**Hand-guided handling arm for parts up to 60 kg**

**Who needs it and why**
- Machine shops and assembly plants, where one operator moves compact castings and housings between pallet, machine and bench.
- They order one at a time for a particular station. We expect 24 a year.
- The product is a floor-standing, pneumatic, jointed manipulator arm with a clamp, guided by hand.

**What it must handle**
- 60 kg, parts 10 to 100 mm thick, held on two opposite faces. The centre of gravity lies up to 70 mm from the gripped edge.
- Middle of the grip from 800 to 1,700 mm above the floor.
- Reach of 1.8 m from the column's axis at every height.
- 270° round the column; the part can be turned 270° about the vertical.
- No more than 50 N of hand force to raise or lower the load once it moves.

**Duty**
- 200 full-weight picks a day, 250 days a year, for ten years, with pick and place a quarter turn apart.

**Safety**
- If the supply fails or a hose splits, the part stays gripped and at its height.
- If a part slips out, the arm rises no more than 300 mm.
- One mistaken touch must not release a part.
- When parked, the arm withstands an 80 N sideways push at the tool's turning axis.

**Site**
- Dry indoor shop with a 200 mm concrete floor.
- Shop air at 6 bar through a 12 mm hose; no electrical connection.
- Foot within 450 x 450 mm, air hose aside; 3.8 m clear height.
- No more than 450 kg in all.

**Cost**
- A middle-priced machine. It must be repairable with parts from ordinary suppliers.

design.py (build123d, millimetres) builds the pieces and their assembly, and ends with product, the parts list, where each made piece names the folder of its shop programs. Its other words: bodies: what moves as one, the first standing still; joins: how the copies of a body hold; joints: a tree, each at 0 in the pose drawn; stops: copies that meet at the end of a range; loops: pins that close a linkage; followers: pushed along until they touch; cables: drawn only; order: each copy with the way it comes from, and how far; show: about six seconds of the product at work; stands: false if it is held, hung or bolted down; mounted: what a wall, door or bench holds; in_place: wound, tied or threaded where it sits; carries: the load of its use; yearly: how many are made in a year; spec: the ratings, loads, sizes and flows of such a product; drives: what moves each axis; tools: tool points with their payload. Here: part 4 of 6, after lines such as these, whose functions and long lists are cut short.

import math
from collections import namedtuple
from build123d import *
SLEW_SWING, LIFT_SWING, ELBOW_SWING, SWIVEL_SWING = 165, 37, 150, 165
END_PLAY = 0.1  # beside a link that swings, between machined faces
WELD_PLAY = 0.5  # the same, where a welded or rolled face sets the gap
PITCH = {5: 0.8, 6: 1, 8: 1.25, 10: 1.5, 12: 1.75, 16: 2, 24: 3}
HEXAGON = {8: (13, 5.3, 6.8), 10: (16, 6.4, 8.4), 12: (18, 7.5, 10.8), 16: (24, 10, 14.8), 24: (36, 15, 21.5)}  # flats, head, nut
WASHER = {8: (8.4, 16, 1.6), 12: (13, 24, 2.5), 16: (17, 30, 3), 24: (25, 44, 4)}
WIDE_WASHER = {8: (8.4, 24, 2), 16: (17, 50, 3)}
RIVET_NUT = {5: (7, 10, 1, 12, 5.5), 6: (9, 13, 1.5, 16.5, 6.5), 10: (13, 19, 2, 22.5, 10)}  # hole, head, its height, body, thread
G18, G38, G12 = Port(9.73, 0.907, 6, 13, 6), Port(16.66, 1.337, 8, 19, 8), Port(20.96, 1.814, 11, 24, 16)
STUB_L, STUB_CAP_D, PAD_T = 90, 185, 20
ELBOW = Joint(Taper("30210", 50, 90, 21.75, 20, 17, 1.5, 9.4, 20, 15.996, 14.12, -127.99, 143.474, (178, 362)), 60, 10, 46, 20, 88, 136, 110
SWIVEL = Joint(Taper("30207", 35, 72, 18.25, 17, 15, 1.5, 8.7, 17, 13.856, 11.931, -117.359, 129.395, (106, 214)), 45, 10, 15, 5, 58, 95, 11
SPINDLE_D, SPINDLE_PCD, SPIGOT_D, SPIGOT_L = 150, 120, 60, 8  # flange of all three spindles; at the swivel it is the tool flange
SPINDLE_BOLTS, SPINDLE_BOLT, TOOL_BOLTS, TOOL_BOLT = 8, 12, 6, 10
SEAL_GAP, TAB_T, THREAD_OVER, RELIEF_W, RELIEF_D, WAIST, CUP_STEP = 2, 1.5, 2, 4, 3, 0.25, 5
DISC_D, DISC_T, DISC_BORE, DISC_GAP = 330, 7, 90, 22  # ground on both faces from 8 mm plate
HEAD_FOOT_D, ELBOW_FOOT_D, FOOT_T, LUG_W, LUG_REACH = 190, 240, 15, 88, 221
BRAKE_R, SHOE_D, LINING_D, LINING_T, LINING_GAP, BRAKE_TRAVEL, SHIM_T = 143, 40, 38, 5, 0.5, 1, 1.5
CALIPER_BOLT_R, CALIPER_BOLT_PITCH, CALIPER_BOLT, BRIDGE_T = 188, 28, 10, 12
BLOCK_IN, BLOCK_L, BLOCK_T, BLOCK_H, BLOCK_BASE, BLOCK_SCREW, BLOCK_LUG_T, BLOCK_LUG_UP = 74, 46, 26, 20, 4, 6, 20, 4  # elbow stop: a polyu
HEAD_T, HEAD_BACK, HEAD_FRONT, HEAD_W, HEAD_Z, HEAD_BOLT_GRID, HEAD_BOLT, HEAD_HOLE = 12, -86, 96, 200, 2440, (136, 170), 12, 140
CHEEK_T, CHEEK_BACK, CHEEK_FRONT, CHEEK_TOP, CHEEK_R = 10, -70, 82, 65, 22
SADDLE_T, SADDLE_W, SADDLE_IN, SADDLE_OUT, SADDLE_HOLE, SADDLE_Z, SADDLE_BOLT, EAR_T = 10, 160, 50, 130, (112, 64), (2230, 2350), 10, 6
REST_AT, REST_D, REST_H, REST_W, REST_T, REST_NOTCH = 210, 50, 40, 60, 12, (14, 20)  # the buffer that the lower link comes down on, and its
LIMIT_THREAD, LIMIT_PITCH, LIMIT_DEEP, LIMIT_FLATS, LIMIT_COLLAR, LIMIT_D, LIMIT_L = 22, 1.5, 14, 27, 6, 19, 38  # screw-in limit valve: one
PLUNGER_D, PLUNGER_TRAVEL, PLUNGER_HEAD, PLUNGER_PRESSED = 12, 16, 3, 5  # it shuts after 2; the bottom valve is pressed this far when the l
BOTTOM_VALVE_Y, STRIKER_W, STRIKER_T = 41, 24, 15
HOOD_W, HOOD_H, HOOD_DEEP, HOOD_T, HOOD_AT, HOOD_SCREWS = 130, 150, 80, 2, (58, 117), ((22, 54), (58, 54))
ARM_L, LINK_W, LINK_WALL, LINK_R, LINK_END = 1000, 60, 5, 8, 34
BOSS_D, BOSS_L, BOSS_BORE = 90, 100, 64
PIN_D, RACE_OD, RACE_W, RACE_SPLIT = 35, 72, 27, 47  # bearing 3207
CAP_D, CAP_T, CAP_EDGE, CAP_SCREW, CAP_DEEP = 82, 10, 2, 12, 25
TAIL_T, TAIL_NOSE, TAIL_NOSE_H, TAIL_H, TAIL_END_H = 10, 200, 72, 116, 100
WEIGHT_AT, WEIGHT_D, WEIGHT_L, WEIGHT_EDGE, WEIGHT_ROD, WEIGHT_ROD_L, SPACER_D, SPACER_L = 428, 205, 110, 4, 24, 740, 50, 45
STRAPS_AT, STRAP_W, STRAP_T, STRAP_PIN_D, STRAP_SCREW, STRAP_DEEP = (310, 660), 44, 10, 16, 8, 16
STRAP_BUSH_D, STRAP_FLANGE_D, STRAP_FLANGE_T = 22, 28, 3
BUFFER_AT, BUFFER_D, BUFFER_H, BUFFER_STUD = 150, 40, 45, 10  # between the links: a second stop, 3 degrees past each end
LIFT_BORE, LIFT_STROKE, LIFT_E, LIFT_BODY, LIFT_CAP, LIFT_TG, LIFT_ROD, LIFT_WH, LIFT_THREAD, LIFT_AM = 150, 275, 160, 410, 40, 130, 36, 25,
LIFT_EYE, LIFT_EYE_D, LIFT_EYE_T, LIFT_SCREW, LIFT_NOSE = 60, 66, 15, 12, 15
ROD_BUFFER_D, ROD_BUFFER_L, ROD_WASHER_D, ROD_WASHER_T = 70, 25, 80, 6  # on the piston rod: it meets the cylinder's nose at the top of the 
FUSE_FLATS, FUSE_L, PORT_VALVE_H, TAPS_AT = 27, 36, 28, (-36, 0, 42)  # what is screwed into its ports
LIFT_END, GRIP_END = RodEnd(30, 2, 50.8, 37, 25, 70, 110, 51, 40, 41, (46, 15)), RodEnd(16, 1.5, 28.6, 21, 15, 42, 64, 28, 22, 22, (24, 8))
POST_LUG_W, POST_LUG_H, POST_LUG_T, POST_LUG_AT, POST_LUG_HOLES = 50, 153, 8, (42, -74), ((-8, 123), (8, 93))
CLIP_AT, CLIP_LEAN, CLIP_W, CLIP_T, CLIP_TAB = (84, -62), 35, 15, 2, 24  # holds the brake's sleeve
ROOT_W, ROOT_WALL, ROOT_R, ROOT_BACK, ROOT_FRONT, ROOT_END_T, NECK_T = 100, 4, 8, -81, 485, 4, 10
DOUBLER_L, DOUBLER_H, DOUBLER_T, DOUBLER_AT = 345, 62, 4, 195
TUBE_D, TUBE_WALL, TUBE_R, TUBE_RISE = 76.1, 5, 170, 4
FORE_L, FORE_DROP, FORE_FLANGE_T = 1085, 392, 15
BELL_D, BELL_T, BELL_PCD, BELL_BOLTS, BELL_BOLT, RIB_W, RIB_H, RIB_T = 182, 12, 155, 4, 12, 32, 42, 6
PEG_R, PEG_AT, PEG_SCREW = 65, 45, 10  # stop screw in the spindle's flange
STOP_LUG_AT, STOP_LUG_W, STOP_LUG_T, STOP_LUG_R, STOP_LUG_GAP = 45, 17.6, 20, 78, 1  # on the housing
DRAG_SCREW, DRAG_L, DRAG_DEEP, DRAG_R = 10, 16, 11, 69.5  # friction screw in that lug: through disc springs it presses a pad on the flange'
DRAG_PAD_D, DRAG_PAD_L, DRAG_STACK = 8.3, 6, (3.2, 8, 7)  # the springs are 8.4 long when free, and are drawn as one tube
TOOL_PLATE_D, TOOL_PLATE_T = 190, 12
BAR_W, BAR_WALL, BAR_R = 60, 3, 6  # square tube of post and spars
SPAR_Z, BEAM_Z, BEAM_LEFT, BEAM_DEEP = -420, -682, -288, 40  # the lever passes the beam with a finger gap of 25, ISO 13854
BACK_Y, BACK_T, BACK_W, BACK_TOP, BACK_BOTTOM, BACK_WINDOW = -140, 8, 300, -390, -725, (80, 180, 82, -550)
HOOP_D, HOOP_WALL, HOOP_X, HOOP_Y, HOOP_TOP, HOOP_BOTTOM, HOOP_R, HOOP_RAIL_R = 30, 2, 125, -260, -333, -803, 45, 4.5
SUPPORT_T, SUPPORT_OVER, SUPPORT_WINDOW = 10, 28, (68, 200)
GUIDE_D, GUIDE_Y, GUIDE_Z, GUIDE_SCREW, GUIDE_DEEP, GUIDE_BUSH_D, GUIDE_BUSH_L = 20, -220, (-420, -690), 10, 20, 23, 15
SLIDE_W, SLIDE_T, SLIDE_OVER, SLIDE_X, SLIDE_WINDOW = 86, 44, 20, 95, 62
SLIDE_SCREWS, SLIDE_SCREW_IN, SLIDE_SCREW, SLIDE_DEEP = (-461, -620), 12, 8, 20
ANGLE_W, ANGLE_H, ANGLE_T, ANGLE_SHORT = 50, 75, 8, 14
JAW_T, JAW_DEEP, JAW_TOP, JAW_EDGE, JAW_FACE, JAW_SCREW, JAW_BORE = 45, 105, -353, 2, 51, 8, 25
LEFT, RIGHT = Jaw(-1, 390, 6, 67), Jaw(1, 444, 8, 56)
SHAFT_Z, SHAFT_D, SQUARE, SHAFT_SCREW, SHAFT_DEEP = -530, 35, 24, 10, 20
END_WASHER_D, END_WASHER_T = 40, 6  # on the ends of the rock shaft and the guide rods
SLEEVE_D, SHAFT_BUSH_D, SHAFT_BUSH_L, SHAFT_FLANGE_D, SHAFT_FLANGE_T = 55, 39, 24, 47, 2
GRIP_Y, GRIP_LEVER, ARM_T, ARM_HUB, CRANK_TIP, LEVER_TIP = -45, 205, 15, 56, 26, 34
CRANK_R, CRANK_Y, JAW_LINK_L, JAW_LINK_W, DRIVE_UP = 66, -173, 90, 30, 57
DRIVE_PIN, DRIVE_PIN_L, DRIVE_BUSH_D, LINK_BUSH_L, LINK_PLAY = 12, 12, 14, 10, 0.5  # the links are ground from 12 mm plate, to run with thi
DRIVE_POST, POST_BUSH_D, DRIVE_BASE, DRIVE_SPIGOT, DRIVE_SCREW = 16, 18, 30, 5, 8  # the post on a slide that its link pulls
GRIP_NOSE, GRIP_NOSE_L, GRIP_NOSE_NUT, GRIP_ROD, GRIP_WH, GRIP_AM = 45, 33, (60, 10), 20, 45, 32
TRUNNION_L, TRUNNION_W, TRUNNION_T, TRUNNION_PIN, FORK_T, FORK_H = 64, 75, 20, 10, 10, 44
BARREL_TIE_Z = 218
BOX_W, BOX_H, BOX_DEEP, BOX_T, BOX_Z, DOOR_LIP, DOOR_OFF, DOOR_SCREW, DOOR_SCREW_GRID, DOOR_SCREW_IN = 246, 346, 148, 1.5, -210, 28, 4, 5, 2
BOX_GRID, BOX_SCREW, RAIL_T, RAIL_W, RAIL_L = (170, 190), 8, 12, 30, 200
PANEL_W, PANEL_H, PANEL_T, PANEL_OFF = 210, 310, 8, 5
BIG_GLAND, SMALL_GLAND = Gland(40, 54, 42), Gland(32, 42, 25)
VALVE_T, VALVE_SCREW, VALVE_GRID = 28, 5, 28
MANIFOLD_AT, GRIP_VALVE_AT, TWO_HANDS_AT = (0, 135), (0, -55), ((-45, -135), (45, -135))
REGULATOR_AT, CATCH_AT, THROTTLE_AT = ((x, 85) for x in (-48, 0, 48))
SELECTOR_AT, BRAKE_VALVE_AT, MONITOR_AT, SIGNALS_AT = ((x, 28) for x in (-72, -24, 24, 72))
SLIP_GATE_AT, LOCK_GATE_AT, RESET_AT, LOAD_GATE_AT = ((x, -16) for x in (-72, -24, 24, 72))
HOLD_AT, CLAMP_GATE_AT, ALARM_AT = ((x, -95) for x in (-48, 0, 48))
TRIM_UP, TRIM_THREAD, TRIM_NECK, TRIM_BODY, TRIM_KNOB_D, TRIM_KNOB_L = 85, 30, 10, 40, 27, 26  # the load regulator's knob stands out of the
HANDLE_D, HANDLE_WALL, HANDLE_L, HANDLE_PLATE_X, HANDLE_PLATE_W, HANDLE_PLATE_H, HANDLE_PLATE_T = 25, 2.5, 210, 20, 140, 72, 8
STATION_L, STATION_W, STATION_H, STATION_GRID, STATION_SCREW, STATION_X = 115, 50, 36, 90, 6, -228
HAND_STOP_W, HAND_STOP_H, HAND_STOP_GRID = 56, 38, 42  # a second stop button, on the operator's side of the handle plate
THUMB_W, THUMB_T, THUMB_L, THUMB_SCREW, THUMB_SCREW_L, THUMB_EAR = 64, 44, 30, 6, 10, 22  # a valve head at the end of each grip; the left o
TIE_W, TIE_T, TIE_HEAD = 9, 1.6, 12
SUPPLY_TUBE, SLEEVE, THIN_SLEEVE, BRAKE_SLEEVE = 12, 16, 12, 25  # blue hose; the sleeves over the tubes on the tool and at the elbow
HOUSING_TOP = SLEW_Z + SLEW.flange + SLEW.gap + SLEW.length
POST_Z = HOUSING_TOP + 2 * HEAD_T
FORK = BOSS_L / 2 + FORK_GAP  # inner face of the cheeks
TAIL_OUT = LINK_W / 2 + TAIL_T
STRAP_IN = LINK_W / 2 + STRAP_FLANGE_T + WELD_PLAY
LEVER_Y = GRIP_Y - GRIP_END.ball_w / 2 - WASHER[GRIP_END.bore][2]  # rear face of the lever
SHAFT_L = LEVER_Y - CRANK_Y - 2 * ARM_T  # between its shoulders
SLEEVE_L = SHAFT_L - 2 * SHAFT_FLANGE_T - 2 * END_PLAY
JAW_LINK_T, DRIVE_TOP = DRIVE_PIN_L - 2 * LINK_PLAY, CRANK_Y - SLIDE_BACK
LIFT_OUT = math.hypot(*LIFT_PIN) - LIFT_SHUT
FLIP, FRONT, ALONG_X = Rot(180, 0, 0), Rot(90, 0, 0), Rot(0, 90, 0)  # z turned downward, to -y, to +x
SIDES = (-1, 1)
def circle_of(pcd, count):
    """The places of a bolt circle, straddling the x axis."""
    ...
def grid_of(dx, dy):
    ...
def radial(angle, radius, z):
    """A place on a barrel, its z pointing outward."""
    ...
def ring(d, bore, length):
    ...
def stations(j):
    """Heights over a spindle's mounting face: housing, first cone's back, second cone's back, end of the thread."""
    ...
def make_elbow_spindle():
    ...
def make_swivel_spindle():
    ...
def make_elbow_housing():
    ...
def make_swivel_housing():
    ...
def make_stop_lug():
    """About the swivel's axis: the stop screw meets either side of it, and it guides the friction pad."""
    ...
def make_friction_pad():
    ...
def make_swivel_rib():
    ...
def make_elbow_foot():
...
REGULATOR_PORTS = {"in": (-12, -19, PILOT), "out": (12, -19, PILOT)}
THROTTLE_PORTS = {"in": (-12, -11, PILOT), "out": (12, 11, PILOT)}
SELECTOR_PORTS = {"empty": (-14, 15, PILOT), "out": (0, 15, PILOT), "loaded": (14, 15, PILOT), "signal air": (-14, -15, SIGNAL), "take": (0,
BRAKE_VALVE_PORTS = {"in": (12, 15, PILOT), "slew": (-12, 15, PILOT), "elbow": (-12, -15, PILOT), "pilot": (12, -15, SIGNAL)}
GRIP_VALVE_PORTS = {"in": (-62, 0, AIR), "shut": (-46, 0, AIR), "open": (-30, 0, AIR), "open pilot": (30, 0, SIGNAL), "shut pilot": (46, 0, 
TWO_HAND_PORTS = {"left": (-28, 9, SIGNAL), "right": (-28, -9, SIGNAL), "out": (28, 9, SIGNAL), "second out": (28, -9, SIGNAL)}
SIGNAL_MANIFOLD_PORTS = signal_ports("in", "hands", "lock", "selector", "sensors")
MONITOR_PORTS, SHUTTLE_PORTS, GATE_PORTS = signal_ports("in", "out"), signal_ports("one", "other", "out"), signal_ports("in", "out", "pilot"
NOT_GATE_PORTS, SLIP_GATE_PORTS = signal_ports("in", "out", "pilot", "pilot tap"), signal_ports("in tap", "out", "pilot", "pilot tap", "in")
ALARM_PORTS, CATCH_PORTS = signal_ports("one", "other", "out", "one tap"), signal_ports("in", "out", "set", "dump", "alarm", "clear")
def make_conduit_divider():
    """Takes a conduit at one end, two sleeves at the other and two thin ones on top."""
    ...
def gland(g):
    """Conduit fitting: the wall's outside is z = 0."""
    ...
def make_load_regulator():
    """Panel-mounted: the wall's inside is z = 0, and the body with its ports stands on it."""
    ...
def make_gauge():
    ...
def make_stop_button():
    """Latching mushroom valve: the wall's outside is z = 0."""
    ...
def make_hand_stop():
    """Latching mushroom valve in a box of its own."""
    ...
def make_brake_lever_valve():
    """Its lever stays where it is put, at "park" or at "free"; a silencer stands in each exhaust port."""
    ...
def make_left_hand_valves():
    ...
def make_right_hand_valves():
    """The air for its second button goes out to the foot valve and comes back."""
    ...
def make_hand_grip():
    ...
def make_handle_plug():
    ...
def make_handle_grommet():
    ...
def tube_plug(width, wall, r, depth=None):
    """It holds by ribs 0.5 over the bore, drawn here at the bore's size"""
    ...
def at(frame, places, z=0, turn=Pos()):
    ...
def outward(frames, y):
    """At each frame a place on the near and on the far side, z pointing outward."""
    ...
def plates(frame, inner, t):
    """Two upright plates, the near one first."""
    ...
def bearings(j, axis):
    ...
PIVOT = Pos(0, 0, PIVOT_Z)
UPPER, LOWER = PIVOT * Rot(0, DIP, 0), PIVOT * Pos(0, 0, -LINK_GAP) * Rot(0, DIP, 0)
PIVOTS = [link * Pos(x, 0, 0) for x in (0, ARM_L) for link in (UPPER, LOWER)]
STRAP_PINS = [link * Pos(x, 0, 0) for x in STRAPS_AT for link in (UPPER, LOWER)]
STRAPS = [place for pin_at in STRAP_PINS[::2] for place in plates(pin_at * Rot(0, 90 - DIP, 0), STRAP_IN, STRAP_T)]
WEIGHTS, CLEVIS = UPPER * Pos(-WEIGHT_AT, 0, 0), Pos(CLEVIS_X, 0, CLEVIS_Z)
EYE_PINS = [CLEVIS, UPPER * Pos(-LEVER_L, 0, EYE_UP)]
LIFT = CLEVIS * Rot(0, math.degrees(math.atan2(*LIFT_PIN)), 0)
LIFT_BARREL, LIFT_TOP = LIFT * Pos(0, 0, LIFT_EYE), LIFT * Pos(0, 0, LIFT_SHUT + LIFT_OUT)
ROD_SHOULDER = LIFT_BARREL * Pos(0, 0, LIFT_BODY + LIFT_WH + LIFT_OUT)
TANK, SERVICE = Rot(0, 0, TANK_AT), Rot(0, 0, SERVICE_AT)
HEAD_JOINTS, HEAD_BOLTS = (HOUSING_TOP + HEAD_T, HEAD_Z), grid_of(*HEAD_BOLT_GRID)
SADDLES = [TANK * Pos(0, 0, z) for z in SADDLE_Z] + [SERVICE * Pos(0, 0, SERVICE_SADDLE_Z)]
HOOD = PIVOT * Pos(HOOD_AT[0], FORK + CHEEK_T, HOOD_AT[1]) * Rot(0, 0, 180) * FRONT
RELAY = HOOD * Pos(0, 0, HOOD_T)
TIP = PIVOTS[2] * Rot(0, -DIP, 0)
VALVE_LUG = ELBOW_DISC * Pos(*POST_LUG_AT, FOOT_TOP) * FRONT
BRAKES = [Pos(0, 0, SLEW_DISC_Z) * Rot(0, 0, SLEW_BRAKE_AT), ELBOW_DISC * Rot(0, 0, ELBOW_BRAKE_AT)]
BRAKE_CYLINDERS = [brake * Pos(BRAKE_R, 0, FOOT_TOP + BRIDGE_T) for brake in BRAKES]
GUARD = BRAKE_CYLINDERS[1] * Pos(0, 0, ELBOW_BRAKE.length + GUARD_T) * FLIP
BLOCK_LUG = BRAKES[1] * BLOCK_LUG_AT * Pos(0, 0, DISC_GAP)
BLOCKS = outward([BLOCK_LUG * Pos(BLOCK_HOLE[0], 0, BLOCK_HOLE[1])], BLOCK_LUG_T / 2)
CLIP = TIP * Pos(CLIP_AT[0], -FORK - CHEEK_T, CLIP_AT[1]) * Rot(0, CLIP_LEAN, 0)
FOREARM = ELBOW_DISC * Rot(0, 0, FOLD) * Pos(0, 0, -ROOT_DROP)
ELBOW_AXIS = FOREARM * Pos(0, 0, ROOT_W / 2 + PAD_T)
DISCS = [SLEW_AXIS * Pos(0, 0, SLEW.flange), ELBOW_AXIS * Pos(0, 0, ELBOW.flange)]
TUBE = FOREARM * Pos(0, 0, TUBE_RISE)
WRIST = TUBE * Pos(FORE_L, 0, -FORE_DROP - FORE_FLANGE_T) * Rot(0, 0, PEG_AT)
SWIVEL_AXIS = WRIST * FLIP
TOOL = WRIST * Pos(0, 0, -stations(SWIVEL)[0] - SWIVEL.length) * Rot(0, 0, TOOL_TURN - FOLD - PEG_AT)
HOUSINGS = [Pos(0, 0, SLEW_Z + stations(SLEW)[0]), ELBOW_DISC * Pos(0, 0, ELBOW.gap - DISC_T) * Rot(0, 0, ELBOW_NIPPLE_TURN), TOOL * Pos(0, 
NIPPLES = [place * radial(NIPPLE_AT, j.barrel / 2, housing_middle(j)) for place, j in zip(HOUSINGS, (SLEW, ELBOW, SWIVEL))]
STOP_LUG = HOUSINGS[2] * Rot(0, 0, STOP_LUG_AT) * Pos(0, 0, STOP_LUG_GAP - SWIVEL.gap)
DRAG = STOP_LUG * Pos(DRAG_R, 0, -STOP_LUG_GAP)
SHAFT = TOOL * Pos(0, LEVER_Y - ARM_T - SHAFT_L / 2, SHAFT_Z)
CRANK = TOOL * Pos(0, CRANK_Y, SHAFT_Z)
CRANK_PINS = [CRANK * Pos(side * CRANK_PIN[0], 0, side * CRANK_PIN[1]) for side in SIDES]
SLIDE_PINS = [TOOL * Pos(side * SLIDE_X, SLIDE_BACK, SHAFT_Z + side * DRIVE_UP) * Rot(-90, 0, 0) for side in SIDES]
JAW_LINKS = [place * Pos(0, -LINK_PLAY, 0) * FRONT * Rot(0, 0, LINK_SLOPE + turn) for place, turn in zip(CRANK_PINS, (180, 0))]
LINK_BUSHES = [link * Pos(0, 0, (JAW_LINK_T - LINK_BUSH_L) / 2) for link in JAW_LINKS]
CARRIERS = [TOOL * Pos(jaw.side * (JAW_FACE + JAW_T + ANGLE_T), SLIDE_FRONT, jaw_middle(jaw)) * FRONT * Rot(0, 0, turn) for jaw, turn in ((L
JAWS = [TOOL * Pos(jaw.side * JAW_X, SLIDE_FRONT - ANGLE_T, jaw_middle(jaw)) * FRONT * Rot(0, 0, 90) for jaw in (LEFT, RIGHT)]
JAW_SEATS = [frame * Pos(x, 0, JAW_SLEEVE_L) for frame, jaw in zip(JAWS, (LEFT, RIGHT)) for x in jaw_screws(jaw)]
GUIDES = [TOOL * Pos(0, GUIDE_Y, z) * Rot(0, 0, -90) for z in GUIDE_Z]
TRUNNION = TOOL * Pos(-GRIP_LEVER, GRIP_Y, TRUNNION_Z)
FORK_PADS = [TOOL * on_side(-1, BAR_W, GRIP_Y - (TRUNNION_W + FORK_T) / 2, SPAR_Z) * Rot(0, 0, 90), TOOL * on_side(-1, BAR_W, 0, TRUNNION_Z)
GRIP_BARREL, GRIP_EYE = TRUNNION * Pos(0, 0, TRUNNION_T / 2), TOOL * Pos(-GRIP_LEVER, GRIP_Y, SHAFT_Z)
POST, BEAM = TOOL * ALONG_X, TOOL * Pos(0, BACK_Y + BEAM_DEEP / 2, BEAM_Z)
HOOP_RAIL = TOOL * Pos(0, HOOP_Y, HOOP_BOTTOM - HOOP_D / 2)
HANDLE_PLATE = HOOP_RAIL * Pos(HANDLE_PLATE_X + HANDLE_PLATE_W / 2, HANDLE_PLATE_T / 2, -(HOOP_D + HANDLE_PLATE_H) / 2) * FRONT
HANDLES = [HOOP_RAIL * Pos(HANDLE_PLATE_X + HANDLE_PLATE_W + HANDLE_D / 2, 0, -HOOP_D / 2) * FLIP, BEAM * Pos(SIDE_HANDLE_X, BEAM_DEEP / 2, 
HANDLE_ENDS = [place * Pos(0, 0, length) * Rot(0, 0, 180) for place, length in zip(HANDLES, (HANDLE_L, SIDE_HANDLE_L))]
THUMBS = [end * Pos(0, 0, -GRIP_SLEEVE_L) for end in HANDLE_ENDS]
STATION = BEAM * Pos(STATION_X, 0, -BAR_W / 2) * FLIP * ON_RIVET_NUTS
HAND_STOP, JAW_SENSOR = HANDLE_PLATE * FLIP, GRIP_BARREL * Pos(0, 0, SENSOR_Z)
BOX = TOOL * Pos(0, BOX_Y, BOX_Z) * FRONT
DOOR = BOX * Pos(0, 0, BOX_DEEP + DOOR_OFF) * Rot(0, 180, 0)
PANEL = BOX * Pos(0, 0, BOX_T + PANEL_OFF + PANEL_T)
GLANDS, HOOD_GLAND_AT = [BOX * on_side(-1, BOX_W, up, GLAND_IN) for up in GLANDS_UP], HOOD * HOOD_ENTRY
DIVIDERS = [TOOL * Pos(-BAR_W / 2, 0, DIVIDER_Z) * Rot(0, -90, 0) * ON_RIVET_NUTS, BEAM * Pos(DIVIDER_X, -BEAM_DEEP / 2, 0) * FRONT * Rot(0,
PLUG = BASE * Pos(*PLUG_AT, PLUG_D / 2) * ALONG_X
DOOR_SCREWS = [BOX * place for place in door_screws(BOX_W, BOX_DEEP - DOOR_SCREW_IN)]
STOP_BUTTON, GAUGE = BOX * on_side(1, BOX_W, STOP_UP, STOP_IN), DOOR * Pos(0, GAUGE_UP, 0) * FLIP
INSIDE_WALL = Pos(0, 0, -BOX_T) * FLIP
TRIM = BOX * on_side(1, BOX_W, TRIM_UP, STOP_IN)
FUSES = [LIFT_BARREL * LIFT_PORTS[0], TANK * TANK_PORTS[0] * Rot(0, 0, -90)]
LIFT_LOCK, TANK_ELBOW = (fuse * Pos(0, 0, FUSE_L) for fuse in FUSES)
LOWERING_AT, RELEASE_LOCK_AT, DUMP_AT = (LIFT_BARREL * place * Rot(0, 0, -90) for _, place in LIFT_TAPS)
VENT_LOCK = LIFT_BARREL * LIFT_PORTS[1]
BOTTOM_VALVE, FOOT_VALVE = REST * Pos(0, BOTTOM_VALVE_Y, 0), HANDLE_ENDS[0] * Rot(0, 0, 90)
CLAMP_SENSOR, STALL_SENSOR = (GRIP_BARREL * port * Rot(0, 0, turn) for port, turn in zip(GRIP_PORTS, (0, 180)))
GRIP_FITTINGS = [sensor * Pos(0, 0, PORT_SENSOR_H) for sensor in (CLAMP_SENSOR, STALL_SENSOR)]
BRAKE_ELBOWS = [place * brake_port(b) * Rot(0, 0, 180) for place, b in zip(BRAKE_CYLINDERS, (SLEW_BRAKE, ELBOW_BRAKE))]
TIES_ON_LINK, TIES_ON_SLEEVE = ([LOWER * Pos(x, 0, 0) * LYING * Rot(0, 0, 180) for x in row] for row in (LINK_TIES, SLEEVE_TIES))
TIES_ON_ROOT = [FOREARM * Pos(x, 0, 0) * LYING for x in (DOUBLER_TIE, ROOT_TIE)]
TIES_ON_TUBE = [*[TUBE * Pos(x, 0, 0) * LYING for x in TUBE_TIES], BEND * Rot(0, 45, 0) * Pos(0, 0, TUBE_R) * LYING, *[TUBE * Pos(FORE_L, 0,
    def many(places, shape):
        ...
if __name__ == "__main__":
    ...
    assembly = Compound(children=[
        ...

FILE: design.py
        *many([brake * seat for brake in BRAKES for seat in CALIPER_SEATS], sunk_screw(CALIPER_BOLT, 70)),  # Caliper screw
        *many(BRAKE_ELBOWS, push_in_elbow(G18)),  # Brake elbow
        Pos(0, 0, POST_Z) * make_head_post(),  # Head post-1
        *many([Pos(0, 0, z) for z in (HEAD_Z - HEAD_T, HOUSING_TOP + HEAD_T, HOUSING_TOP)], make_post_plate()),  # Post plate
        REST * Pos(0, 0, -REST_T) * make_rest_plate(),  # Rest plate-1
        REST * Pos(0, REST_T / 2, -REST_T) * Rot(0, -LIFT_SWING, 0) * FRONT * make_rest_rib(),  # Rest rib-1
        REST * buffer(REST_D, REST_H, BUFFER_STUD, 28),  # Rest buffer-1
        BOTTOM_VALVE * make_limit_valve(),  # Bottom valve-1
        BOTTOM_VALVE * make_limit_plunger(),  # Bottom plunger-1
        Pos(0, 0, HEAD_Z) * make_head_plate(),  # Head plate-1
        *many([place for z in HEAD_JOINTS for place in at(Pos(), HEAD_BOLTS, z + HEAD_T)], hex_bolt(HEAD_BOLT, 40)),  # Head bolt
        *many([place for z in HEAD_JOINTS for place in at(Pos(), HEAD_BOLTS, z - HEAD_T, FLIP)], lock_nut(HEAD_BOLT)),  # Head nut
        plates(PIVOT, FORK, CHEEK_T)[0] * make_near_cheek(),  # Near cheek-1
        plates(PIVOT, FORK, CHEEK_T)[1] * make_far_cheek(),  # Far cheek-1
        *many(plates(CLEVIS, LINK_W / 2, TAIL_T), make_cylinder_lug()),  # Cylinder lug
        *many(SADDLES[:2], make_saddle()),  # Saddle
        *many([place for saddle in SADDLES for place in at(saddle, SADDLE_HOLES, SADDLE_T + EAR_T)], hex_bolt(SADDLE_BOLT, 16)),  # Saddle bolt
        TANK * make_reservoir(),  # Reservoir-1
        TANK * TANK_PORTS[1] * make_drain_cock(),  # Drain cock-1
        SERVICE * make_service_unit(),  # Service unit-1
        PLUG * make_supply_plug(),  # Supply plug-1
        HOOD * make_valve_hood(),  # Valve hood-1
        *many(at(HOOD, HOOD_HOLES, HOOD_T), cap_screw(STATION_SCREW, 12)),  # Hood screw
        RELAY * make_relay_valve(),  # Relay valve-1
        *many(at(HOOD, RELAY_HOLES, 0, FLIP), button_screw(STATION_SCREW, 12)),  # Relay screw
        UPPER * make_upper_tube(),  # Upper tube-1
        LOWER * make_lower_tube(),  # Lower tube-1
        plates(LOWER * Pos(REST_AT, 0, 0), LINK_W / 2, STRIKER_T)[1] * make_striker(),  # Striker-1
        *many([pivot * FRONT for pivot in PIVOTS], make_pivot_boss()),  # Pivot boss
        *many(outward(PIVOTS, BOSS_L / 2 - RACE_W), ring(RACE_OD, RACE_SPLIT + END_PLAY, RACE_W)),  # Pivot outer ring
        *many(outward(PIVOTS, BOSS_L / 2 - RACE_W), ring(RACE_SPLIT, PIN_D, RACE_W)),  # Pivot inner ring
        *many([pivot * Pos(0, BOSS_L / 2 - RACE_W, 0) * FRONT for pivot in PIVOTS], make_pivot_sleeve()),  # Pivot sleeve
        *many(outward(PIVOTS, BOSS_L / 2), make_pivot_ring()),  # Pivot ring
        *many([pivot * FRONT for pivot in PIVOTS], make_pivot_pin()),  # Pivot pin
        *many(outward(PIVOTS, FORK + CHEEK_T), make_pivot_cap()),  # Pivot cap
        *many(outward(PIVOTS, FORK + CHEEK_T + CAP_T) + outward(EYE_PINS, TAIL_OUT + CAP_T), sunk_screw(CAP_SCREW, 30)),  # Cap screw
        *many(plates(UPPER, LINK_W / 2, TAIL_T), make_tail_plate()),  # Tail plate
        UPPER * BUFFER_SEAT * rivet_nut(BUFFER_STUD),  # Buffer nut-1
        UPPER * BUFFER_SEAT * Pos(0, 0, RIVET_NUT[BUFFER_STUD][2]) * buffer(BUFFER_D, BUFFER_H, BUFFER_STUD, 28),  # Lift buffer-1
        WEIGHTS * Pos(0, LINK_W / 2, 0) * FRONT * make_tail_spacer(),  # Tail spacer-1
        *many(outward([WEIGHTS], TAIL_OUT), make_weight_spacer()),  # Weight spacer
        *many(outward([WEIGHTS], TAIL_OUT + SPACER_L), make_counterweight()),  # Counterweight
        WEIGHTS * Pos(0, -WEIGHT_ROD_L / 2, 0) * FRONT * rod(WEIGHT_ROD, WEIGHT_ROD_L),  # Weight rod-1
        *many(outward([WEIGHTS], TAIL_OUT + SPACER_L + WEIGHT_L), washer(*WASHER[WEIGHT_ROD])),  # Weight washer
        *many(outward([WEIGHTS], TAIL_OUT + SPACER_L + WEIGHT_L + WASHER[WEIGHT_ROD][2]), hex_nut(WEIGHT_ROD)),  # Weight nut
        *many(outward([WEIGHTS], TAIL_OUT + SPACER_L + WEIGHT_L + WASHER[WEIGHT_ROD][2] + HEXAGON[WEIGHT_ROD][2]), nut(WEIGHT_ROD, HEXAGON[WEIGHT_ROD][0], WEIGHT_ROD / 2)),  # Weight locknut
        *many(STRAPS, make_strap()),  # Strap
        *many(outward(STRAP_PINS, STRAP_IN), flanged_bush(STRAP_PIN_D, STRAP_BUSH_D, STRAP_T, STRAP_FLANGE_D, STRAP_FLANGE_T)),  # Strap bush
        *many([place * FRONT for place in STRAP_PINS], make_strap_pin()),  # Strap pin
        *many(outward(STRAP_PINS, STRAP_IN + STRAP_T + END_PLAY), washer(*WIDE_WASHER[STRAP_SCREW])),  # Strap washer

        *many(outward(STRAP_PINS, STRAP_IN + STRAP_T + END_PLAY + WIDE_WASHER[STRAP_SCREW][2]), button_screw(STRAP_SCREW, 16)),  # Strap screw
        LIFT_BARREL * make_lift_cylinder(),  # Lift cylinder-1
        LIFT_BARREL * Pos(0, 0, LIFT_OUT) * make_lift_rod(),  # Lift rod-1
        LIFT * make_rear_eye(),  # Rear eye-1
        *many(at(LIFT_BARREL, grid_of(LIFT_TG, LIFT_TG), -LIFT_EYE_T, FLIP), cap_screw(LIFT_SCREW, 35)),  # Rear eye screw
        ROD_SHOULDER * FLIP * washer(0.98 * LIFT_ROD, ROD_BUFFER_D, ROD_BUFFER_L),  # Rod buffer-1
        ROD_SHOULDER * make_rod_washer(),  # Rod washer-1
        LIFT_TOP * Pos(0, 0, -LIFT_END.reach) * FLIP * nut(LIFT_THREAD, *LIFT_END.nut),  # Lift rod nut-1
        LIFT_TOP * rod_end_body(LIFT_END),  # Lift rod end-1
        LIFT_TOP * rod_end_ball(LIFT_END),  # Lift rod ball-1
        *many(outward(EYE_PINS[1:], LIFT_END.ball_w / 2), make_eye_ring()),  # Eye ring
        CLEVIS * Pos(0, LINK_W / 2, 0) * FRONT * make_eye_sleeve(),  # Eye sleeve-1
        *many([place * FRONT for place in EYE_PINS], make_cylinder_pin()),  # Cylinder pin
        *many(outward(EYE_PINS, TAIL_OUT), make_cylinder_cap()),  # Cylinder cap
        TANK_ELBOW * push_in_elbow(G12),  # Main elbow-1
        LIFT_LOCK * make_lift_lock(),  # Lift lock-1
        *many(FUSES, make_lift_fuse()),  # Lift fuse
        LOWERING_AT * port_valve(G18, 17, LOWERING_PORTS, exhaust=12),  # Lowering valve-1
        RELEASE_LOCK_AT * port_valve(G18, FUSE_FLATS, RELEASE_LOCK_PORTS),  # Release lock-1
        DUMP_AT * port_valve(G38, FUSE_FLATS, DUMP_PORTS, exhaust=12),  # Dump valve-1
        VENT_LOCK * make_vent_lock(),  # Vent lock-1
        VENT_LOCK * Pos(0, 0, FUSE_L) * silencer(G12),  # Silencer-1
        *many(plates(TIP, FORK, CHEEK_T), make_elbow_cheek()),  # Elbow cheek
        BRAKES[1] * Pos(0, 0, DISC_GAP) * make_elbow_foot(),  # Elbow foot-1
        BLOCK_LUG * Pos(0, BLOCK_LUG_T / 2, 0) * FRONT * make_buffer_lug(),  # Buffer lug-1
        *many(BLOCKS, make_elbow_buffer()),  # Elbow buffer
        *many([block * Pos(0, 0, BLOCK_BASE) for block in BLOCKS], button_screw(BLOCK_SCREW, 12)),  # Elbow buffer screw
        HOUSINGS[1] * make_elbow_housing(),  # Elbow housing-1
        HOUSINGS[1] * Pos(0, 0, ELBOW.length) * make_end_cap(),  # End cap-1
        VALVE_LUG * make_valve_lug(),  # Valve lug-1
        VALVE_LUG * make_exhaust_valve(),  # Exhaust valve-1
        *many(at(VALVE_LUG, POST_LUG_HOLES, POST_LUG_T), cap_screw(STATION_SCREW, 16)),  # Exhaust screw
        GUARD * make_brake_guard(),  # Brake guard-1
        CLIP * make_sleeve_clip(),  # Sleeve clip-1
        CLIP * Pos(-CLIP_TAB, -CLIP_T, 0) * FRONT * button_screw(STATION_SCREW, 12),  # Clip screw-1
        ELBOW_AXIS * make_elbow_spindle(),  # Elbow spindle-1
        *many(at(DISCS[1], circle_of(SPINDLE_PCD, SPINDLE_BOLTS), DISC_T), hex_bolt(SPINDLE_BOLT, 70)),  # Elbow bolt
        *many(bearings(ELBOW, ELBOW_AXIS), taper_cone(ELBOW.bearing)),  # Elbow cone
        *many(bearings(ELBOW, ELBOW_AXIS), taper_cup(ELBOW.bearing)),  # Elbow cup
        HOUSINGS[1] * shaft_seal(ELBOW),  # Elbow seal-1
        ELBOW_AXIS * Pos(0, 0, stations(ELBOW)[2]) * tab_washer(ELBOW),  # Elbow tab washer-1
        ELBOW_AXIS * Pos(0, 0, stations(ELBOW)[2] + TAB_T) * locknut(ELBOW),  # Elbow locknut-1
        FOREARM * make_root_tube(),  # Root tube-1
        ELBOW_AXIS * Pos(0, 0, -PAD_T) * make_root_pad(),  # Root pad-1
        FOREARM * Plane.YZ.offset(ROOT_BACK - ROOT_END_T).location * make_root_end(),  # Root end-1
        FOREARM * Plane.YZ.offset(ROOT_FRONT).location * make_root_neck(),  # Root neck-1
        *many(plates(FOREARM * Pos(DOUBLER_AT, 0, 0), ROOT_W / 2, DOUBLER_T), make_doubler()),  # Doubler
        TUBE * make_bent_tube(),  # Bent tube-1
        WRIST * make_forearm_flange(),  # Forearm flange-1
        SWIVEL_AXIS * make_swivel_spindle(),  # Swivel spindle-1
        *many(at(WRIST, circle_of(SPINDLE_PCD, TOOL_BOLTS), FORE_FLANGE_T), hex_bolt(TOOL_BOLT, 30)),  # Swivel bolt
        SWIVEL_AXIS * Pos(PEG_R, 0, SWIVEL.flange) * cap_screw(PEG_SCREW, 12),  # Swivel stop screw-1
        *many(bearings(SWIVEL, SWIVEL_AXIS), taper_cone(SWIVEL.bearing)),  # Swivel cone
        *many(bearings(SWIVEL, SWIVEL_AXIS), taper_cup(SWIVEL.bearing)),  # Swivel cup
        HOUSINGS[2] * shaft_seal(SWIVEL),  # Swivel seal-1
        SWIVEL_AXIS * Pos(0, 0, stations(SWIVEL)[2]) * tab_washer(SWIVEL),  # Swivel tab washer-1
        SWIVEL_AXIS * Pos(0, 0, stations(SWIVEL)[2] + TAB_T) * locknut(SWIVEL),  # Swivel locknut-1
        HOUSINGS[2] * make_swivel_housing(),  # Swivel housing-1
        *many([TOOL * Rot(0, 0, k * 360 / BELL_BOLTS) * Pos(SWIVEL.barrel / 2, RIB_T / 2, BELL_T) * FRONT for k in range(BELL_BOLTS)], make_swivel_rib()),  # Swivel rib
        STOP_LUG * make_stop_lug(),  # Stop lug-1
        DRAG * make_friction_pad(),  # Friction pad-1
        DRAG * Pos(0, 0, DRAG_PAD_L) * washer(*DRAG_STACK),  # Friction spring-1
        DRAG * Pos(0, 0, DRAG_PAD_L + DRAG_STACK[2] + DRAG_L) * set_screw(DRAG_SCREW, DRAG_L),  # Friction screw-1
        STOP_LUG * Pos(DRAG_R, 0, STOP_LUG_T) * nut(DRAG_SCREW, HEXAGON[DRAG_SCREW][0], DRAG_SCREW / 2),  # Friction nut-1
        *many(at(TOOL, circle_of(BELL_PCD, BELL_BOLTS), BELL_T), hex_bolt(BELL_BOLT, 25)),  # Tool bolt
        TOOL * Pos(0, 0, -TOOL_PLATE_T) * make_tool_plate(),  # Tool plate-1
        POST * make_tool_post(),  # Tool post-1
        TOOL * Pos(0, 0, SPAR_Z) * Rot(0, 0, -90) * make_upper_spar(),  # Upper spar-1
        TOOL * Pos(0, 0, BEAM_Z) * Rot(0, 0, -90) * make_lower_spar(),  # Lower spar-1
        BEAM * make_beam(),  # Beam-1
        *many([POST * place for place in POST_SEATS] + [BEAM * place for place in BEAM_SEATS], rivet_nut(STATION_SCREW)),  # Rivet nut
        *many([BEAM * Pos(BEAM_LEFT, 0, 0) * Rot(0, -90, 0), BEAM * Pos(BACK_W / 2, 0, 0) * ALONG_X], tube_plug(BAR_W, BAR_WALL, BAR_R, BEAM_DEEP)),  # Beam plug
        TOOL * Pos(0, 0, BEAM_Z - BAR_W / 2) * FLIP * tube_plug(BAR_W, BAR_WALL, BAR_R),  # Tube plug-1
        TOOL * Pos(0, BACK_Y, 0) * FRONT * make_back_plate(),  # Back plate-1
        *many([TOOL * Plane.YZ.offset(x).location for x in (-BACK_W / 2, BACK_W / 2 - SUPPORT_T)], make_rod_support()),  # Rod support
        TOOL * Pos(0, HOOP_Y, 0) * make_hoop(),  # Hoop-1
        HOOP_RAIL * make_hoop_rail(),  # Hoop rail-1
        *many([HOOP_RAIL * on_side(side, 2 * HOOP_X + HOOP_D, 0, 0) for side in SIDES], tube_plug(HOOP_D, HOOP_WALL, HOOP_RAIL_R)),  # Rail plug
        SHAFT * Pos(0, SLEEVE_L / 2, 0) * FRONT * make_shaft_sleeve(),  # Shaft sleeve-1
        *many(FORK_PADS, make_fork_pad()),  # Fork pad
        *many(plates(TRUNNION, TRUNNION_W / 2, FORK_T), make_fork_plate()),  # Fork plate
        *many([BOX * Pos(0, y * BOX_GRID[1] / 2, -RAIL_T) for y in SIDES], make_box_rail()),  # Box rail
        HANDLE_PLATE * make_handle_plate(),  # Handle plate-1
        HANDLES[0] * make_handle(),  # Handle-1
        HANDLES[0] * make_handle_grommet(),  # Handle grommet-1
        FOOT_VALVE * make_limit_valve(),  # Foot valve-1
        FOOT_VALVE * make_limit_plunger(),  # Foot plunger-1
        HANDLES[1] * make_side_handle(),  # Side handle-1
        HANDLE_ENDS[1] * FLIP * make_handle_plug(),  # Handle plug-1
        *many(HANDLE_ENDS, make_hand_grip()),  # Hand grip
        THUMBS[0] * make_right_hand_valves(),  # Right hand valves-1
        THUMBS[1] * make_left_hand_valves(),  # Left hand valves-1
        *many([head * radial(270, HANDLE_D / 2 + THUMB_SCREW_L, -THUMB_L / 2) for head in THUMBS], set_screw(THUMB_SCREW, THUMB_SCREW_L)),  # Hand valve screw
        STATION * make_brake_lever_valve(),  # Brake lever valve-1
        *many(at(STATION, STATION_HOLES, STATION_H), cap_screw(STATION_SCREW, 55)),  # Left station screw
        HAND_STOP * make_hand_stop(),  # Hand stop-1
        *many(at(HAND_STOP, HAND_STOP_HOLES, HAND_STOP_H), cap_screw(STATION_SCREW, 45)),  # Hand stop screw
        *many([place * FLIP for place in outward([SHAFT], SLEEVE_L / 2)], flanged_bush(SHAFT_D, SHAFT_BUSH_D, SHAFT_BUSH_L, SHAFT_FLANGE_D, SHAFT_FLANGE_T)),  # Shaft bush
        SHAFT * FRONT * make_rock_shaft(),  # Rock shaft-1
        TOOL * Pos(0, LEVER_Y, SHAFT_Z) * FRONT * make_lever(),  # Lever-1
        CRANK * Pos(0, ARM_T, 0) * FRONT * make_crank(),  # Crank-1
        *many(outward(GUIDES, BACK_W / 2) + outward([SHAFT], SHAFT_L / 2 + ARM_T), make_end_washer()),  # End washer
        *many(outward([SHAFT], SHAFT_L / 2 + ARM_T + END_WASHER_T), hex_bolt(SHAFT_SCREW, 20)),  # Shaft bolt
        *many(JAW_LINKS, make_jaw_link()),  # Jaw link
        *many(LINK_BUSHES, plain_bush(DRIVE_PIN, DRIVE_BUSH_D, LINK_BUSH_L)),  # Link bush
        *many([bush * Pos(JAW_LINK_L, 0, 0) for bush in LINK_BUSHES], plain_bush(DRIVE_POST, POST_BUSH_D, LINK_BUSH_L)),  # Post bush
        *many([place * FRONT for place in CRANK_PINS], shoulder_screw(DRIVE_PIN, DRIVE_PIN_L)),  # Crank pin
        *many(SLIDE_PINS, make_drive_post()),  # Drive post
        *many([place * Pos(0, 0, DRIVE_TOP) for place in SLIDE_PINS], washer(*WIDE_WASHER[DRIVE_SCREW])),  # Drive washer
        *many([place * Pos(0, 0, DRIVE_TOP + WIDE_WASHER[DRIVE_SCREW][2]) for place in SLIDE_PINS], cap_screw(DRIVE_SCREW, 50)),  # Drive screw
        *many([TOOL * Pos(side * SLIDE_X, GUIDE_Y, 0) * FRONT for side in SIDES], make_slide()),  # Slide
        *many([TOOL * Pos(side * SLIDE_X + x, GUIDE_Y, z) * ALONG_X for side in SIDES for x in (-SLIDE_W / 2, SLIDE_W / 2 - GUIDE_BUSH_L) for z in GUIDE_Z], plain_bush(GUIDE_D, GUIDE_BUSH_D, GUIDE_BUSH_L)),  # Guide bush
        *many([guide * FRONT for guide in GUIDES], make_guide_rod()),  # Guide rod
        *many(outward(GUIDES, BACK_W / 2 + END_WASHER_T), hex_bolt(GUIDE_SCREW, 20)),  # Guide bolt
        CARRIERS[0] * make_left_carrier(),  # Left carrier-1
        CARRIERS[1] * make_right_carrier(),  # Right carrier-1
        *many([place for frame, jaw in zip(CARRIERS, (LEFT, RIGHT)) for place in at(frame, carrier_holes(jaw)[1], ANGLE_T)], sunk_screw(SLIDE_SCREW, 25)),  # Carrier screw
        JAWS[0] * make_left_jaw(),  # Left jaw-1
        JAWS[1] * make_right_jaw(),  # Right jaw-1
        *many([place * FLIP for place in JAW_SEATS], make_jaw_sleeve()),  # Jaw sleeve
        *many(JAW_SEATS, washer(*WIDE_WASHER[JAW_SCREW])),  # Jaw washer
        *many([place * Pos(0, 0, WIDE_WASHER[JAW_SCREW][2]) for place in JAW_SEATS], cap_screw(JAW_SCREW, 100)),  # Jaw screw
        TRUNNION * make_trunnion(),  # Trunnion-1
        *many(outward([TRUNNION], TRUNNION_W / 2 - WELD_PLAY), shoulder_screw(TRUNNION_PIN, 12)),  # Trunnion pin
        GRIP_BARREL * make_grip_cylinder(),  # Grip cylinder-1
        GRIP_BARREL * make_grip_rod(),  # Grip rod-1
        GRIP_BARREL * Pos(0, 0, -TRUNNION_T) * FLIP * nut(GRIP_NOSE, *GRIP_NOSE_NUT),  # Nose nut-1
        CLAMP_SENSOR * make_clamp_sensor(),  # Clamp sensor-1
        STALL_SENSOR * make_stall_sensor(),  # Stall sensor-1
        *many(GRIP_FITTINGS, make_grip_fitting()),  # Grip fitting
        JAW_SENSOR * make_jaw_sensor(),  # Jaw sensor-1
        JAW_SENSOR * Pos(0, 0, -TIE_W / 2) * make_sensor_band(),  # Sensor band-1
        GRIP_BARREL * Pos(0, 0, BARREL_TIE_Z - TIE_W / 2) * make_barrel_tie(),  # Barrel tie-1
        GRIP_EYE * Pos(0, 0, GRIP_END.reach) * nut(GRIP_END.bore, *GRIP_END.nut),  # Grip rod nut-1
        GRIP_EYE * FLIP * rod_end_body(GRIP_END),  # Grip rod end-1
        GRIP_EYE * rod_end_ball(GRIP_END),  # Grip rod ball-1
        outward([GRIP_EYE], GRIP_END.ball_w / 2)[0] * washer(*WASHER[GRIP_END.bore]),  # Eye washer-1
        outward([GRIP_EYE], GRIP_END.ball_w / 2)[1] * hex_bolt(GRIP_END.bore, 40),  # Eye bolt-1
        BOX * make_control_box(),  # Control box-1
        DOOR * make_box_door(),  # Box door-1
        *many(DOOR_SCREWS, rivet_nut(DOOR_SCREW)),  # Door nut
        *many([place * Pos(0, 0, BOX_T + DOOR_GAP) for place in DOOR_SCREWS], button_screw(DOOR_SCREW, 16)),  # Door screw
        *many(at(BOX, grid_of(*BOX_GRID), BOX_T), washer(WIDE_WASHER[BOX_SCREW][0], 2 * BOX_SCREW, PANEL_OFF)),  # Panel spacer
        PANEL * Pos(0, 0, -PANEL_T) * make_valve_panel(),  # Valve panel-1
        *many(at(PANEL, grid_of(*BOX_GRID)), cap_screw(BOX_SCREW, 25)),  # Panel screw
        PANEL * Pos(*REGULATOR_AT) * panel_valve(44, 56, REGULATOR_PORTS, knob=40),  # Balance regulator-1
        TRIM * INSIDE_WALL * make_load_regulator(),  # Load regulator-1
        TRIM * nut(TRIM_THREAD, 36, 6),  # Regulator nut-1
        PANEL * Pos(*MANIFOLD_AT) * panel_valve(140, 24, MANIFOLD_PORTS),  # Manifold-1
        PANEL * Pos(*THROTTLE_AT) * panel_valve(40, 34, THROTTLE_PORTS),  # Ramp throttle-1
        PANEL * Pos(*SELECTOR_AT) * panel_valve(44, 46, SELECTOR_PORTS),  # Selector valve-1
        PANEL * Pos(*BRAKE_VALVE_AT) * panel_valve(44, 46, BRAKE_VALVE_PORTS),  # Brake valve-1
        PANEL * Pos(*MONITOR_AT) * panel_valve(40, 34, MONITOR_PORTS),  # Supply monitor-1
        PANEL * Pos(*GRIP_VALVE_AT) * panel_valve(140, 30, GRIP_VALVE_PORTS),  # Grip valve-1
        *many(at(PANEL, TWO_HANDS_AT), panel_valve(76, 34, TWO_HAND_PORTS)),  # Two-hand block
        PANEL * Pos(*SIGNALS_AT) * panel_valve(40, 34, SIGNAL_MANIFOLD_PORTS),  # Signal manifold-1
        PANEL * Pos(*CLAMP_GATE_AT) * panel_valve(40, 34, GATE_PORTS),  # Clamp gate-1
        PANEL * Pos(*LOAD_GATE_AT) * panel_valve(40, 34, NOT_GATE_PORTS),  # Load gate-1
        PANEL * Pos(*LOCK_GATE_AT) * panel_valve(40, 34, NOT_GATE_PORTS),  # Lock gate-1
        PANEL * Pos(*SLIP_GATE_AT) * panel_valve(40, 34, SLIP_GATE_PORTS),  # Slip gate-1
        PANEL * Pos(*ALARM_AT) * panel_valve(40, 34, ALARM_PORTS),  # Alarm valve-1
        PANEL * Pos(*CATCH_AT) * panel_valve(40, 34, CATCH_PORTS),  # Catch valve-1
        *many(at(PANEL, (HOLD_AT, RESET_AT)), panel_valve(40, 34, SHUTTLE_PORTS)),  # Shuttle valve
        *many(at(PANEL, VALVE_HOLES, VALVE_T), cap_screw(VALVE_SCREW, 35)),  # Valve screw
        *many([GLANDS[0], HOOD_GLAND_AT], gland(BIG_GLAND)),  # Large gland
        *many([GLANDS[0] * INSIDE_WALL, HOOD_GLAND_AT * Pos(0, 0, -HOOD_T) * FLIP], nut(BIG_GLAND.thread, 46, 5)),  # Large gland nut

        *many(DIVIDERS, make_conduit_divider()),  # Conduit divider
        *many([place for divider in DIVIDERS for place in at(divider, DIVIDER_HOLES, STATION_H)], cap_screw(STATION_SCREW, 55)),  # Divider screw
        *many(GLANDS[1:], gland(SMALL_GLAND)),  # Small gland
        *many([place * INSIDE_WALL for place in GLANDS[1:]], nut(SMALL_GLAND.thread, 36, 4)),  # Small gland nut
        GAUGE * make_gauge(),  # Gauge-1
        GAUGE * INSIDE_WALL * nut(G18.d, 14, 3.5),  # Gauge nut-1
        STOP_BUTTON * make_stop_button(),  # Stop button-1
        STOP_BUTTON * INSIDE_WALL * nut(22, 26, 2.5),  # Stop button nut-1
        *many(TIES_ON_LINK, tie(LINK_W, LINK_R)),  # Link tie
        *many(TIES_ON_SLEEVE, tie(LINK_W, LINK_R, held=BRAKE_SLEEVE)),  # Sleeve tie
        TIES_ON_ROOT[0] * tie(ROOT_W, ROOT_R, DOUBLER_T),  # Doubler tie-1
        TIES_ON_ROOT[1] * tie(ROOT_W, ROOT_R),  # Root tie-1
        *many(TIES_ON_TUBE, tie(TUBE_D, TUBE_D / 2)),  # Tube tie
    ])


# ================================================================ Product

YELLOW, BLUE, GREY, DARK, BLACK, ZINC = "#eaa90e paint", "#171b3d paint", "#d6d8d3 paint", "#34383c paint", "blackened steel", "zinc steel"
S235, S355, C45, ALLOY, FREE, DC01, ALU, BRASS = "mild steel S235", "structural steel S355", "steel C45", "alloy steel 42CrMo4", "free-cutting steel 11SMnPb30", "steel DC01", "aluminium 6061-T6", "brass C360"
X, Y, Z = (1, 0, 0), (0, 1, 0), (0, 0, 1)
NX, NY, NZ = (-1, 0, 0), (0, -1, 0), (0, 0, -1)


def each(name, *numbers):
    """Copies of a piece: each("Gusset", 1, 4) is the first to the fourth."""
    return [f"{name}-{k}" for k in range(numbers[0], numbers[-1] + 1)]


def first(*names):
    return [f"{name}-1" for name in names]


def point(place, *xyz):
    return [round(v, 3) for v in (place * Pos(*xyz)).position]


def way(place, direction=Z):
    return [round(v, 6) for v in (place * Pos(*direction)).position - place.position]


def made(material, finish, *names):
    return {name: {"folder": name.lower().replace(" ", "_"), "material": material, "finish": finish} for name in names}


def standard(finish, sizes):
    return {name: {"bought": size, "finish": finish} for name, size in sizes.items()}


def unit(what, material, finish, grams, *threads, **more):
    return {"bought": what, "material": material, "finish": finish, "grams": grams, **({"threads": list(threads)} if threads else {}), **more}


def thread(male, d, pitch, place, start, end):
    return {"male": male, "d": d, "pitch": pitch, "from": point(place, 0, 0, start), "to": point(place, 0, 0, end)}


def male(d, pitch, start, end):
    return thread(True, d, pitch, Pos(), start, end)


def female(d, pitch, start, end):
    return thread(False, d, pitch, Pos(), start, end)


def tapped_at(d, places, start, end):
    return [thread(False, d, PITCH[d], Pos(x, y, 0), start, end) for x, y in places]


def ports(p, places):
    return [thread(False, p.d, p.pitch, place, 0, -p.deep - 2) for place in places]


def joint_units(name, j):
    b = j.bearing
    bearing = f"taper roller bearing {b.name}, {b.bore} x {b.od} x {b.width}"
    return {
        f"{name} cup": unit(bearing, "bearing steel 100Cr6", "ground steel", b.grams[0]),
        f"{name} cone": unit(bearing, "bearing steel 100Cr6", "ground steel", b.grams[1]),
        f"{name} seal": unit(f"rotary shaft seal {j.land} x {b.od} x {j.seal}, type A, nbr", "rubber", "black rubber", b.od * 0.7),
        f"{name} tab washer": unit(f"tab washer {j.nut.replace('KM', 'MB')}", "steel", "steel", b.bore * 0.4),
        f"{name} locknut": unit(f"bearing locknut {j.nut}, M{b.bore} x {j.pitch}", "steel", BLACK, round(j.nut_d**2 * j.nut_h / 420), female(b.bore, j.pitch, 0, j.nut_h)),
    }


def brake_units(name, b):
    cylinder = f"spring-applied compact brake cylinder {b.bore} x 5, inside thread M{b.thread}, {b.push} N, released by air at 5 bar or by its release screw"
    return {
        f"{name} brake cylinder": unit(cylinder, "aluminium", "#2b2b2e paint", b.grams[0], *ports(G18, [brake_port(b)])),
        f"{name} brake rod": unit(cylinder, "stainless steel", "stainless steel", b.grams[1], female(b.thread, PITCH[b.thread], -b.out, b.thread + RELIEF_W + 2 - b.out)),
    }


def limit_units(name):
    valve = f"screw-in plunger limit valve 3/2, M{LIMIT_THREAD} x {LIMIT_PITCH}, normally open, spring return, shuts after 2 of its {PLUNGER_TRAVEL} travel, for tube 4, 10 bar"
    return {
        f"{name} valve": unit(valve, "steel", ZINC, 90, male(LIMIT_THREAD, LIMIT_PITCH, 0, -LIMIT_DEEP)),
        f"{name} plunger": unit(valve, "stainless steel", "stainless steel", 22),
    }


def rivet_nut_unit(d, grip, grams):
    _, _, _, body, thread_l = RIVET_NUT[d]
    return unit(f"blind rivet nut M{d}, flat head, knurled, for walls of {grip}", "steel", ZINC, grams, female(d, PITCH[d], thread_l - body, -body))


def joined(how, hub, *others):
    return [[other, hub, how] for other in others]


def paired(how, names, hubs):
    return [[name, hub, how] for name, hub in zip(names, hubs)]


def twice(names):
    return [name for name in names for _ in SIDES]


def put(names, direction, travel, frame=Pos()):
    return {"put": [names] if isinstance(names, str) else names, "from": way(frame, direction), "travel": travel}


def bring(names, frame, *moves):
    """A way in of several straight moves, given from the piece's place outward."""
    return {"put": [names] if isinstance(names, str) else names, "path": [way(frame, move) for move in moves]}


def round_about(name, frame, places, lift, number=1):
    """Bolts or nuts round a post, one at a time: each comes in from its side, then along its axis."""
    return [bring(f"{name}-{k}", frame, (0, 0, lift), (2 * x, 2 * y, 0)) for k, (x, y) in enumerate(places, number)]


def start(name):
    return {"put": [name]}


def group(name, *steps):
    return {"group": name, "steps": list(steps)}


def both_sides(name, near, travel, frame=Pos()):
    """The near copy from -y and the next one from +y."""
    return [put(f"{name}-{near}", NY, travel, frame), put(f"{name}-{near + 1}", Y, travel, frame)]


def hinge(name, on, moves, place, axis, span=None, **more):
    return {"name": name, "type": "hinge", "on": on, "moves": moves, "at": point(place), "axis": way(place, axis), **({"range": span} if span else {}), **more}


def slide(name, on, moves, place, axis, span, **more):
    return {"name": name, "type": "slide", "on": on, "moves": moves, "at": point(place), "axis": way(place, axis), "range": span, **more}


def brake_joints(name, on, k):
    """The shoe goes down on the disc, and its push lifts the caliper until the lower lining bites too."""
    caliper, stroke = f"{name} caliper", BRAKE_TRAVEL + LINING_GAP
    return [slide(caliper, on, caliper, BRAKES[k - 1] * Pos(CALIPER_BOLT_R, 0, DISC_GAP + FOOT_T / 2), Z, [0, LINING_GAP], holds_by="load"),
            slide(f"{name} brake", caliper, f"{name} pad", BRAKE_CYLINDERS[k - 1], NZ, [0, stroke], after={caliper: LINING_GAP})]


def loop(a, b, place):
    return {"between": [a, b], "at": point(place), "axis": way(place, Y)}


def pivot_parts(k):
    """What stands still with the cheeks at pivot k."""
    pair = (2 * k - 1, 2 * k)
    return [f"Pivot pin-{k}", f"Pivot sleeve-{k}", *(copy for name in ("Pivot inner ring", "Pivot ring", "Pivot cap", "Cap screw") for copy in each(name, *pair))]


def link_parts(k):
    """Bosses, strap pins and their fixings of the upper (1) or the lower (2) link."""
    return [copy for n in (k, k + 2) for copy in (f"Pivot boss-{n}", f"Strap pin-{n}", *(c for name in ("Pivot outer ring", "Strap washer", "Strap screw") for c in each(name, 2 * n - 1, 2 * n)))]


def brake_parts(name, k):
    return [*first(f"{name} bridge", f"{name} brake cylinder"), *each(f"{name} brake screw", 1, 4), f"Brake elbow-{k}", f"Caliper jaw-{k}", f"Caliper shim-{k}", f"Brake lining-{k + 2}",
            f"Shoe guide-{k}", f"Shoe bush-{k}", *each("Caliper screw", 2 * k - 1, 2 * k)]


def slide_parts(k):
    return [*(f"{name}-{k}" for name in ("Slide", "Drive post", "Drive washer", "Drive screw")), *each("Guide bush", 4 * k - 3, 4 * k), *each("Carrier screw", 2 * k - 1, 2 * k)]


def jaw_fixings(*numbers):
    return [copy for name in ("Jaw sleeve", "Jaw washer", "Jaw screw") for copy in each(name, *numbers)]


def spindle_parts(name):
    return [*first(f"{name} spindle", f"{name} tab washer", f"{name} locknut"), *each(f"{name} cone", 1, 2)]


def housing_parts(name, k):
    return [*first(f"{name} housing", f"{name} seal"), *each(f"{name} cup", 1, 2), f"Grease nipple-{k}"]


def bearing_fits(name):
    return joined("press", f"{name} housing-1", *each(f"{name} cup", 1, 2), f"{name} seal-1")


def load_housing(name, k):
    """The first bearing goes into the housing with its seal behind it."""
    return [put(first(f"{name} cup", f"{name} cone"), NZ, 60, HOUSINGS[k - 1]), put(f"{name} seal-1", NZ, 30, HOUSINGS[k - 1]), put(f"Grease nipple-{k}", Z, 20, NIPPLES[k - 1])]


def close_joint(name, k, travel):
    return [put(copies, Z, travel, HOUSINGS[k - 1]) for copies in ([f"{name} cup-2", f"{name} cone-2"], f"{name} tab washer-1", f"{name} locknut-1")]


def fit_brake(name, k, *cover):
    """Last of its joint, as it comes off for new linings: the jaw up through the foot, and the bridge with its cylinder and shoe from above."""
    return [group(f"jaw {k}", start(f"Caliper jaw-{k}"), put(f"Brake lining-{k + 2}", Z, 60)), bring(f"@jaw {k}", BRAKES[k - 1], (0, 0, -FOOT_T - 2), (100, 0, 0)), put(f"Caliper shim-{k}", Z, 20),
            group(f"bridge {k}", start(f"{name} bridge-1"), put(f"Shoe guide-{k}", NZ, 20), put(f"Shoe bush-{k}", NZ, 30), put(first(f"{name} brake cylinder", f"{name} brake rod"), Z, 20),
                  *cover, put(each(f"{name} brake screw", 1, 4), Z, 75), put(f"{name} shoe-1", NZ, 55), put(f"Brake lining-{k}", NZ, 20), put(f"Brake elbow-{k}", Z, 15, BRAKE_ELBOWS[k - 1])),
            put(f"@bridge {k}", Z, 55), put(each("Caliper screw", 2 * k - 1, 2 * k), NZ, 75)]
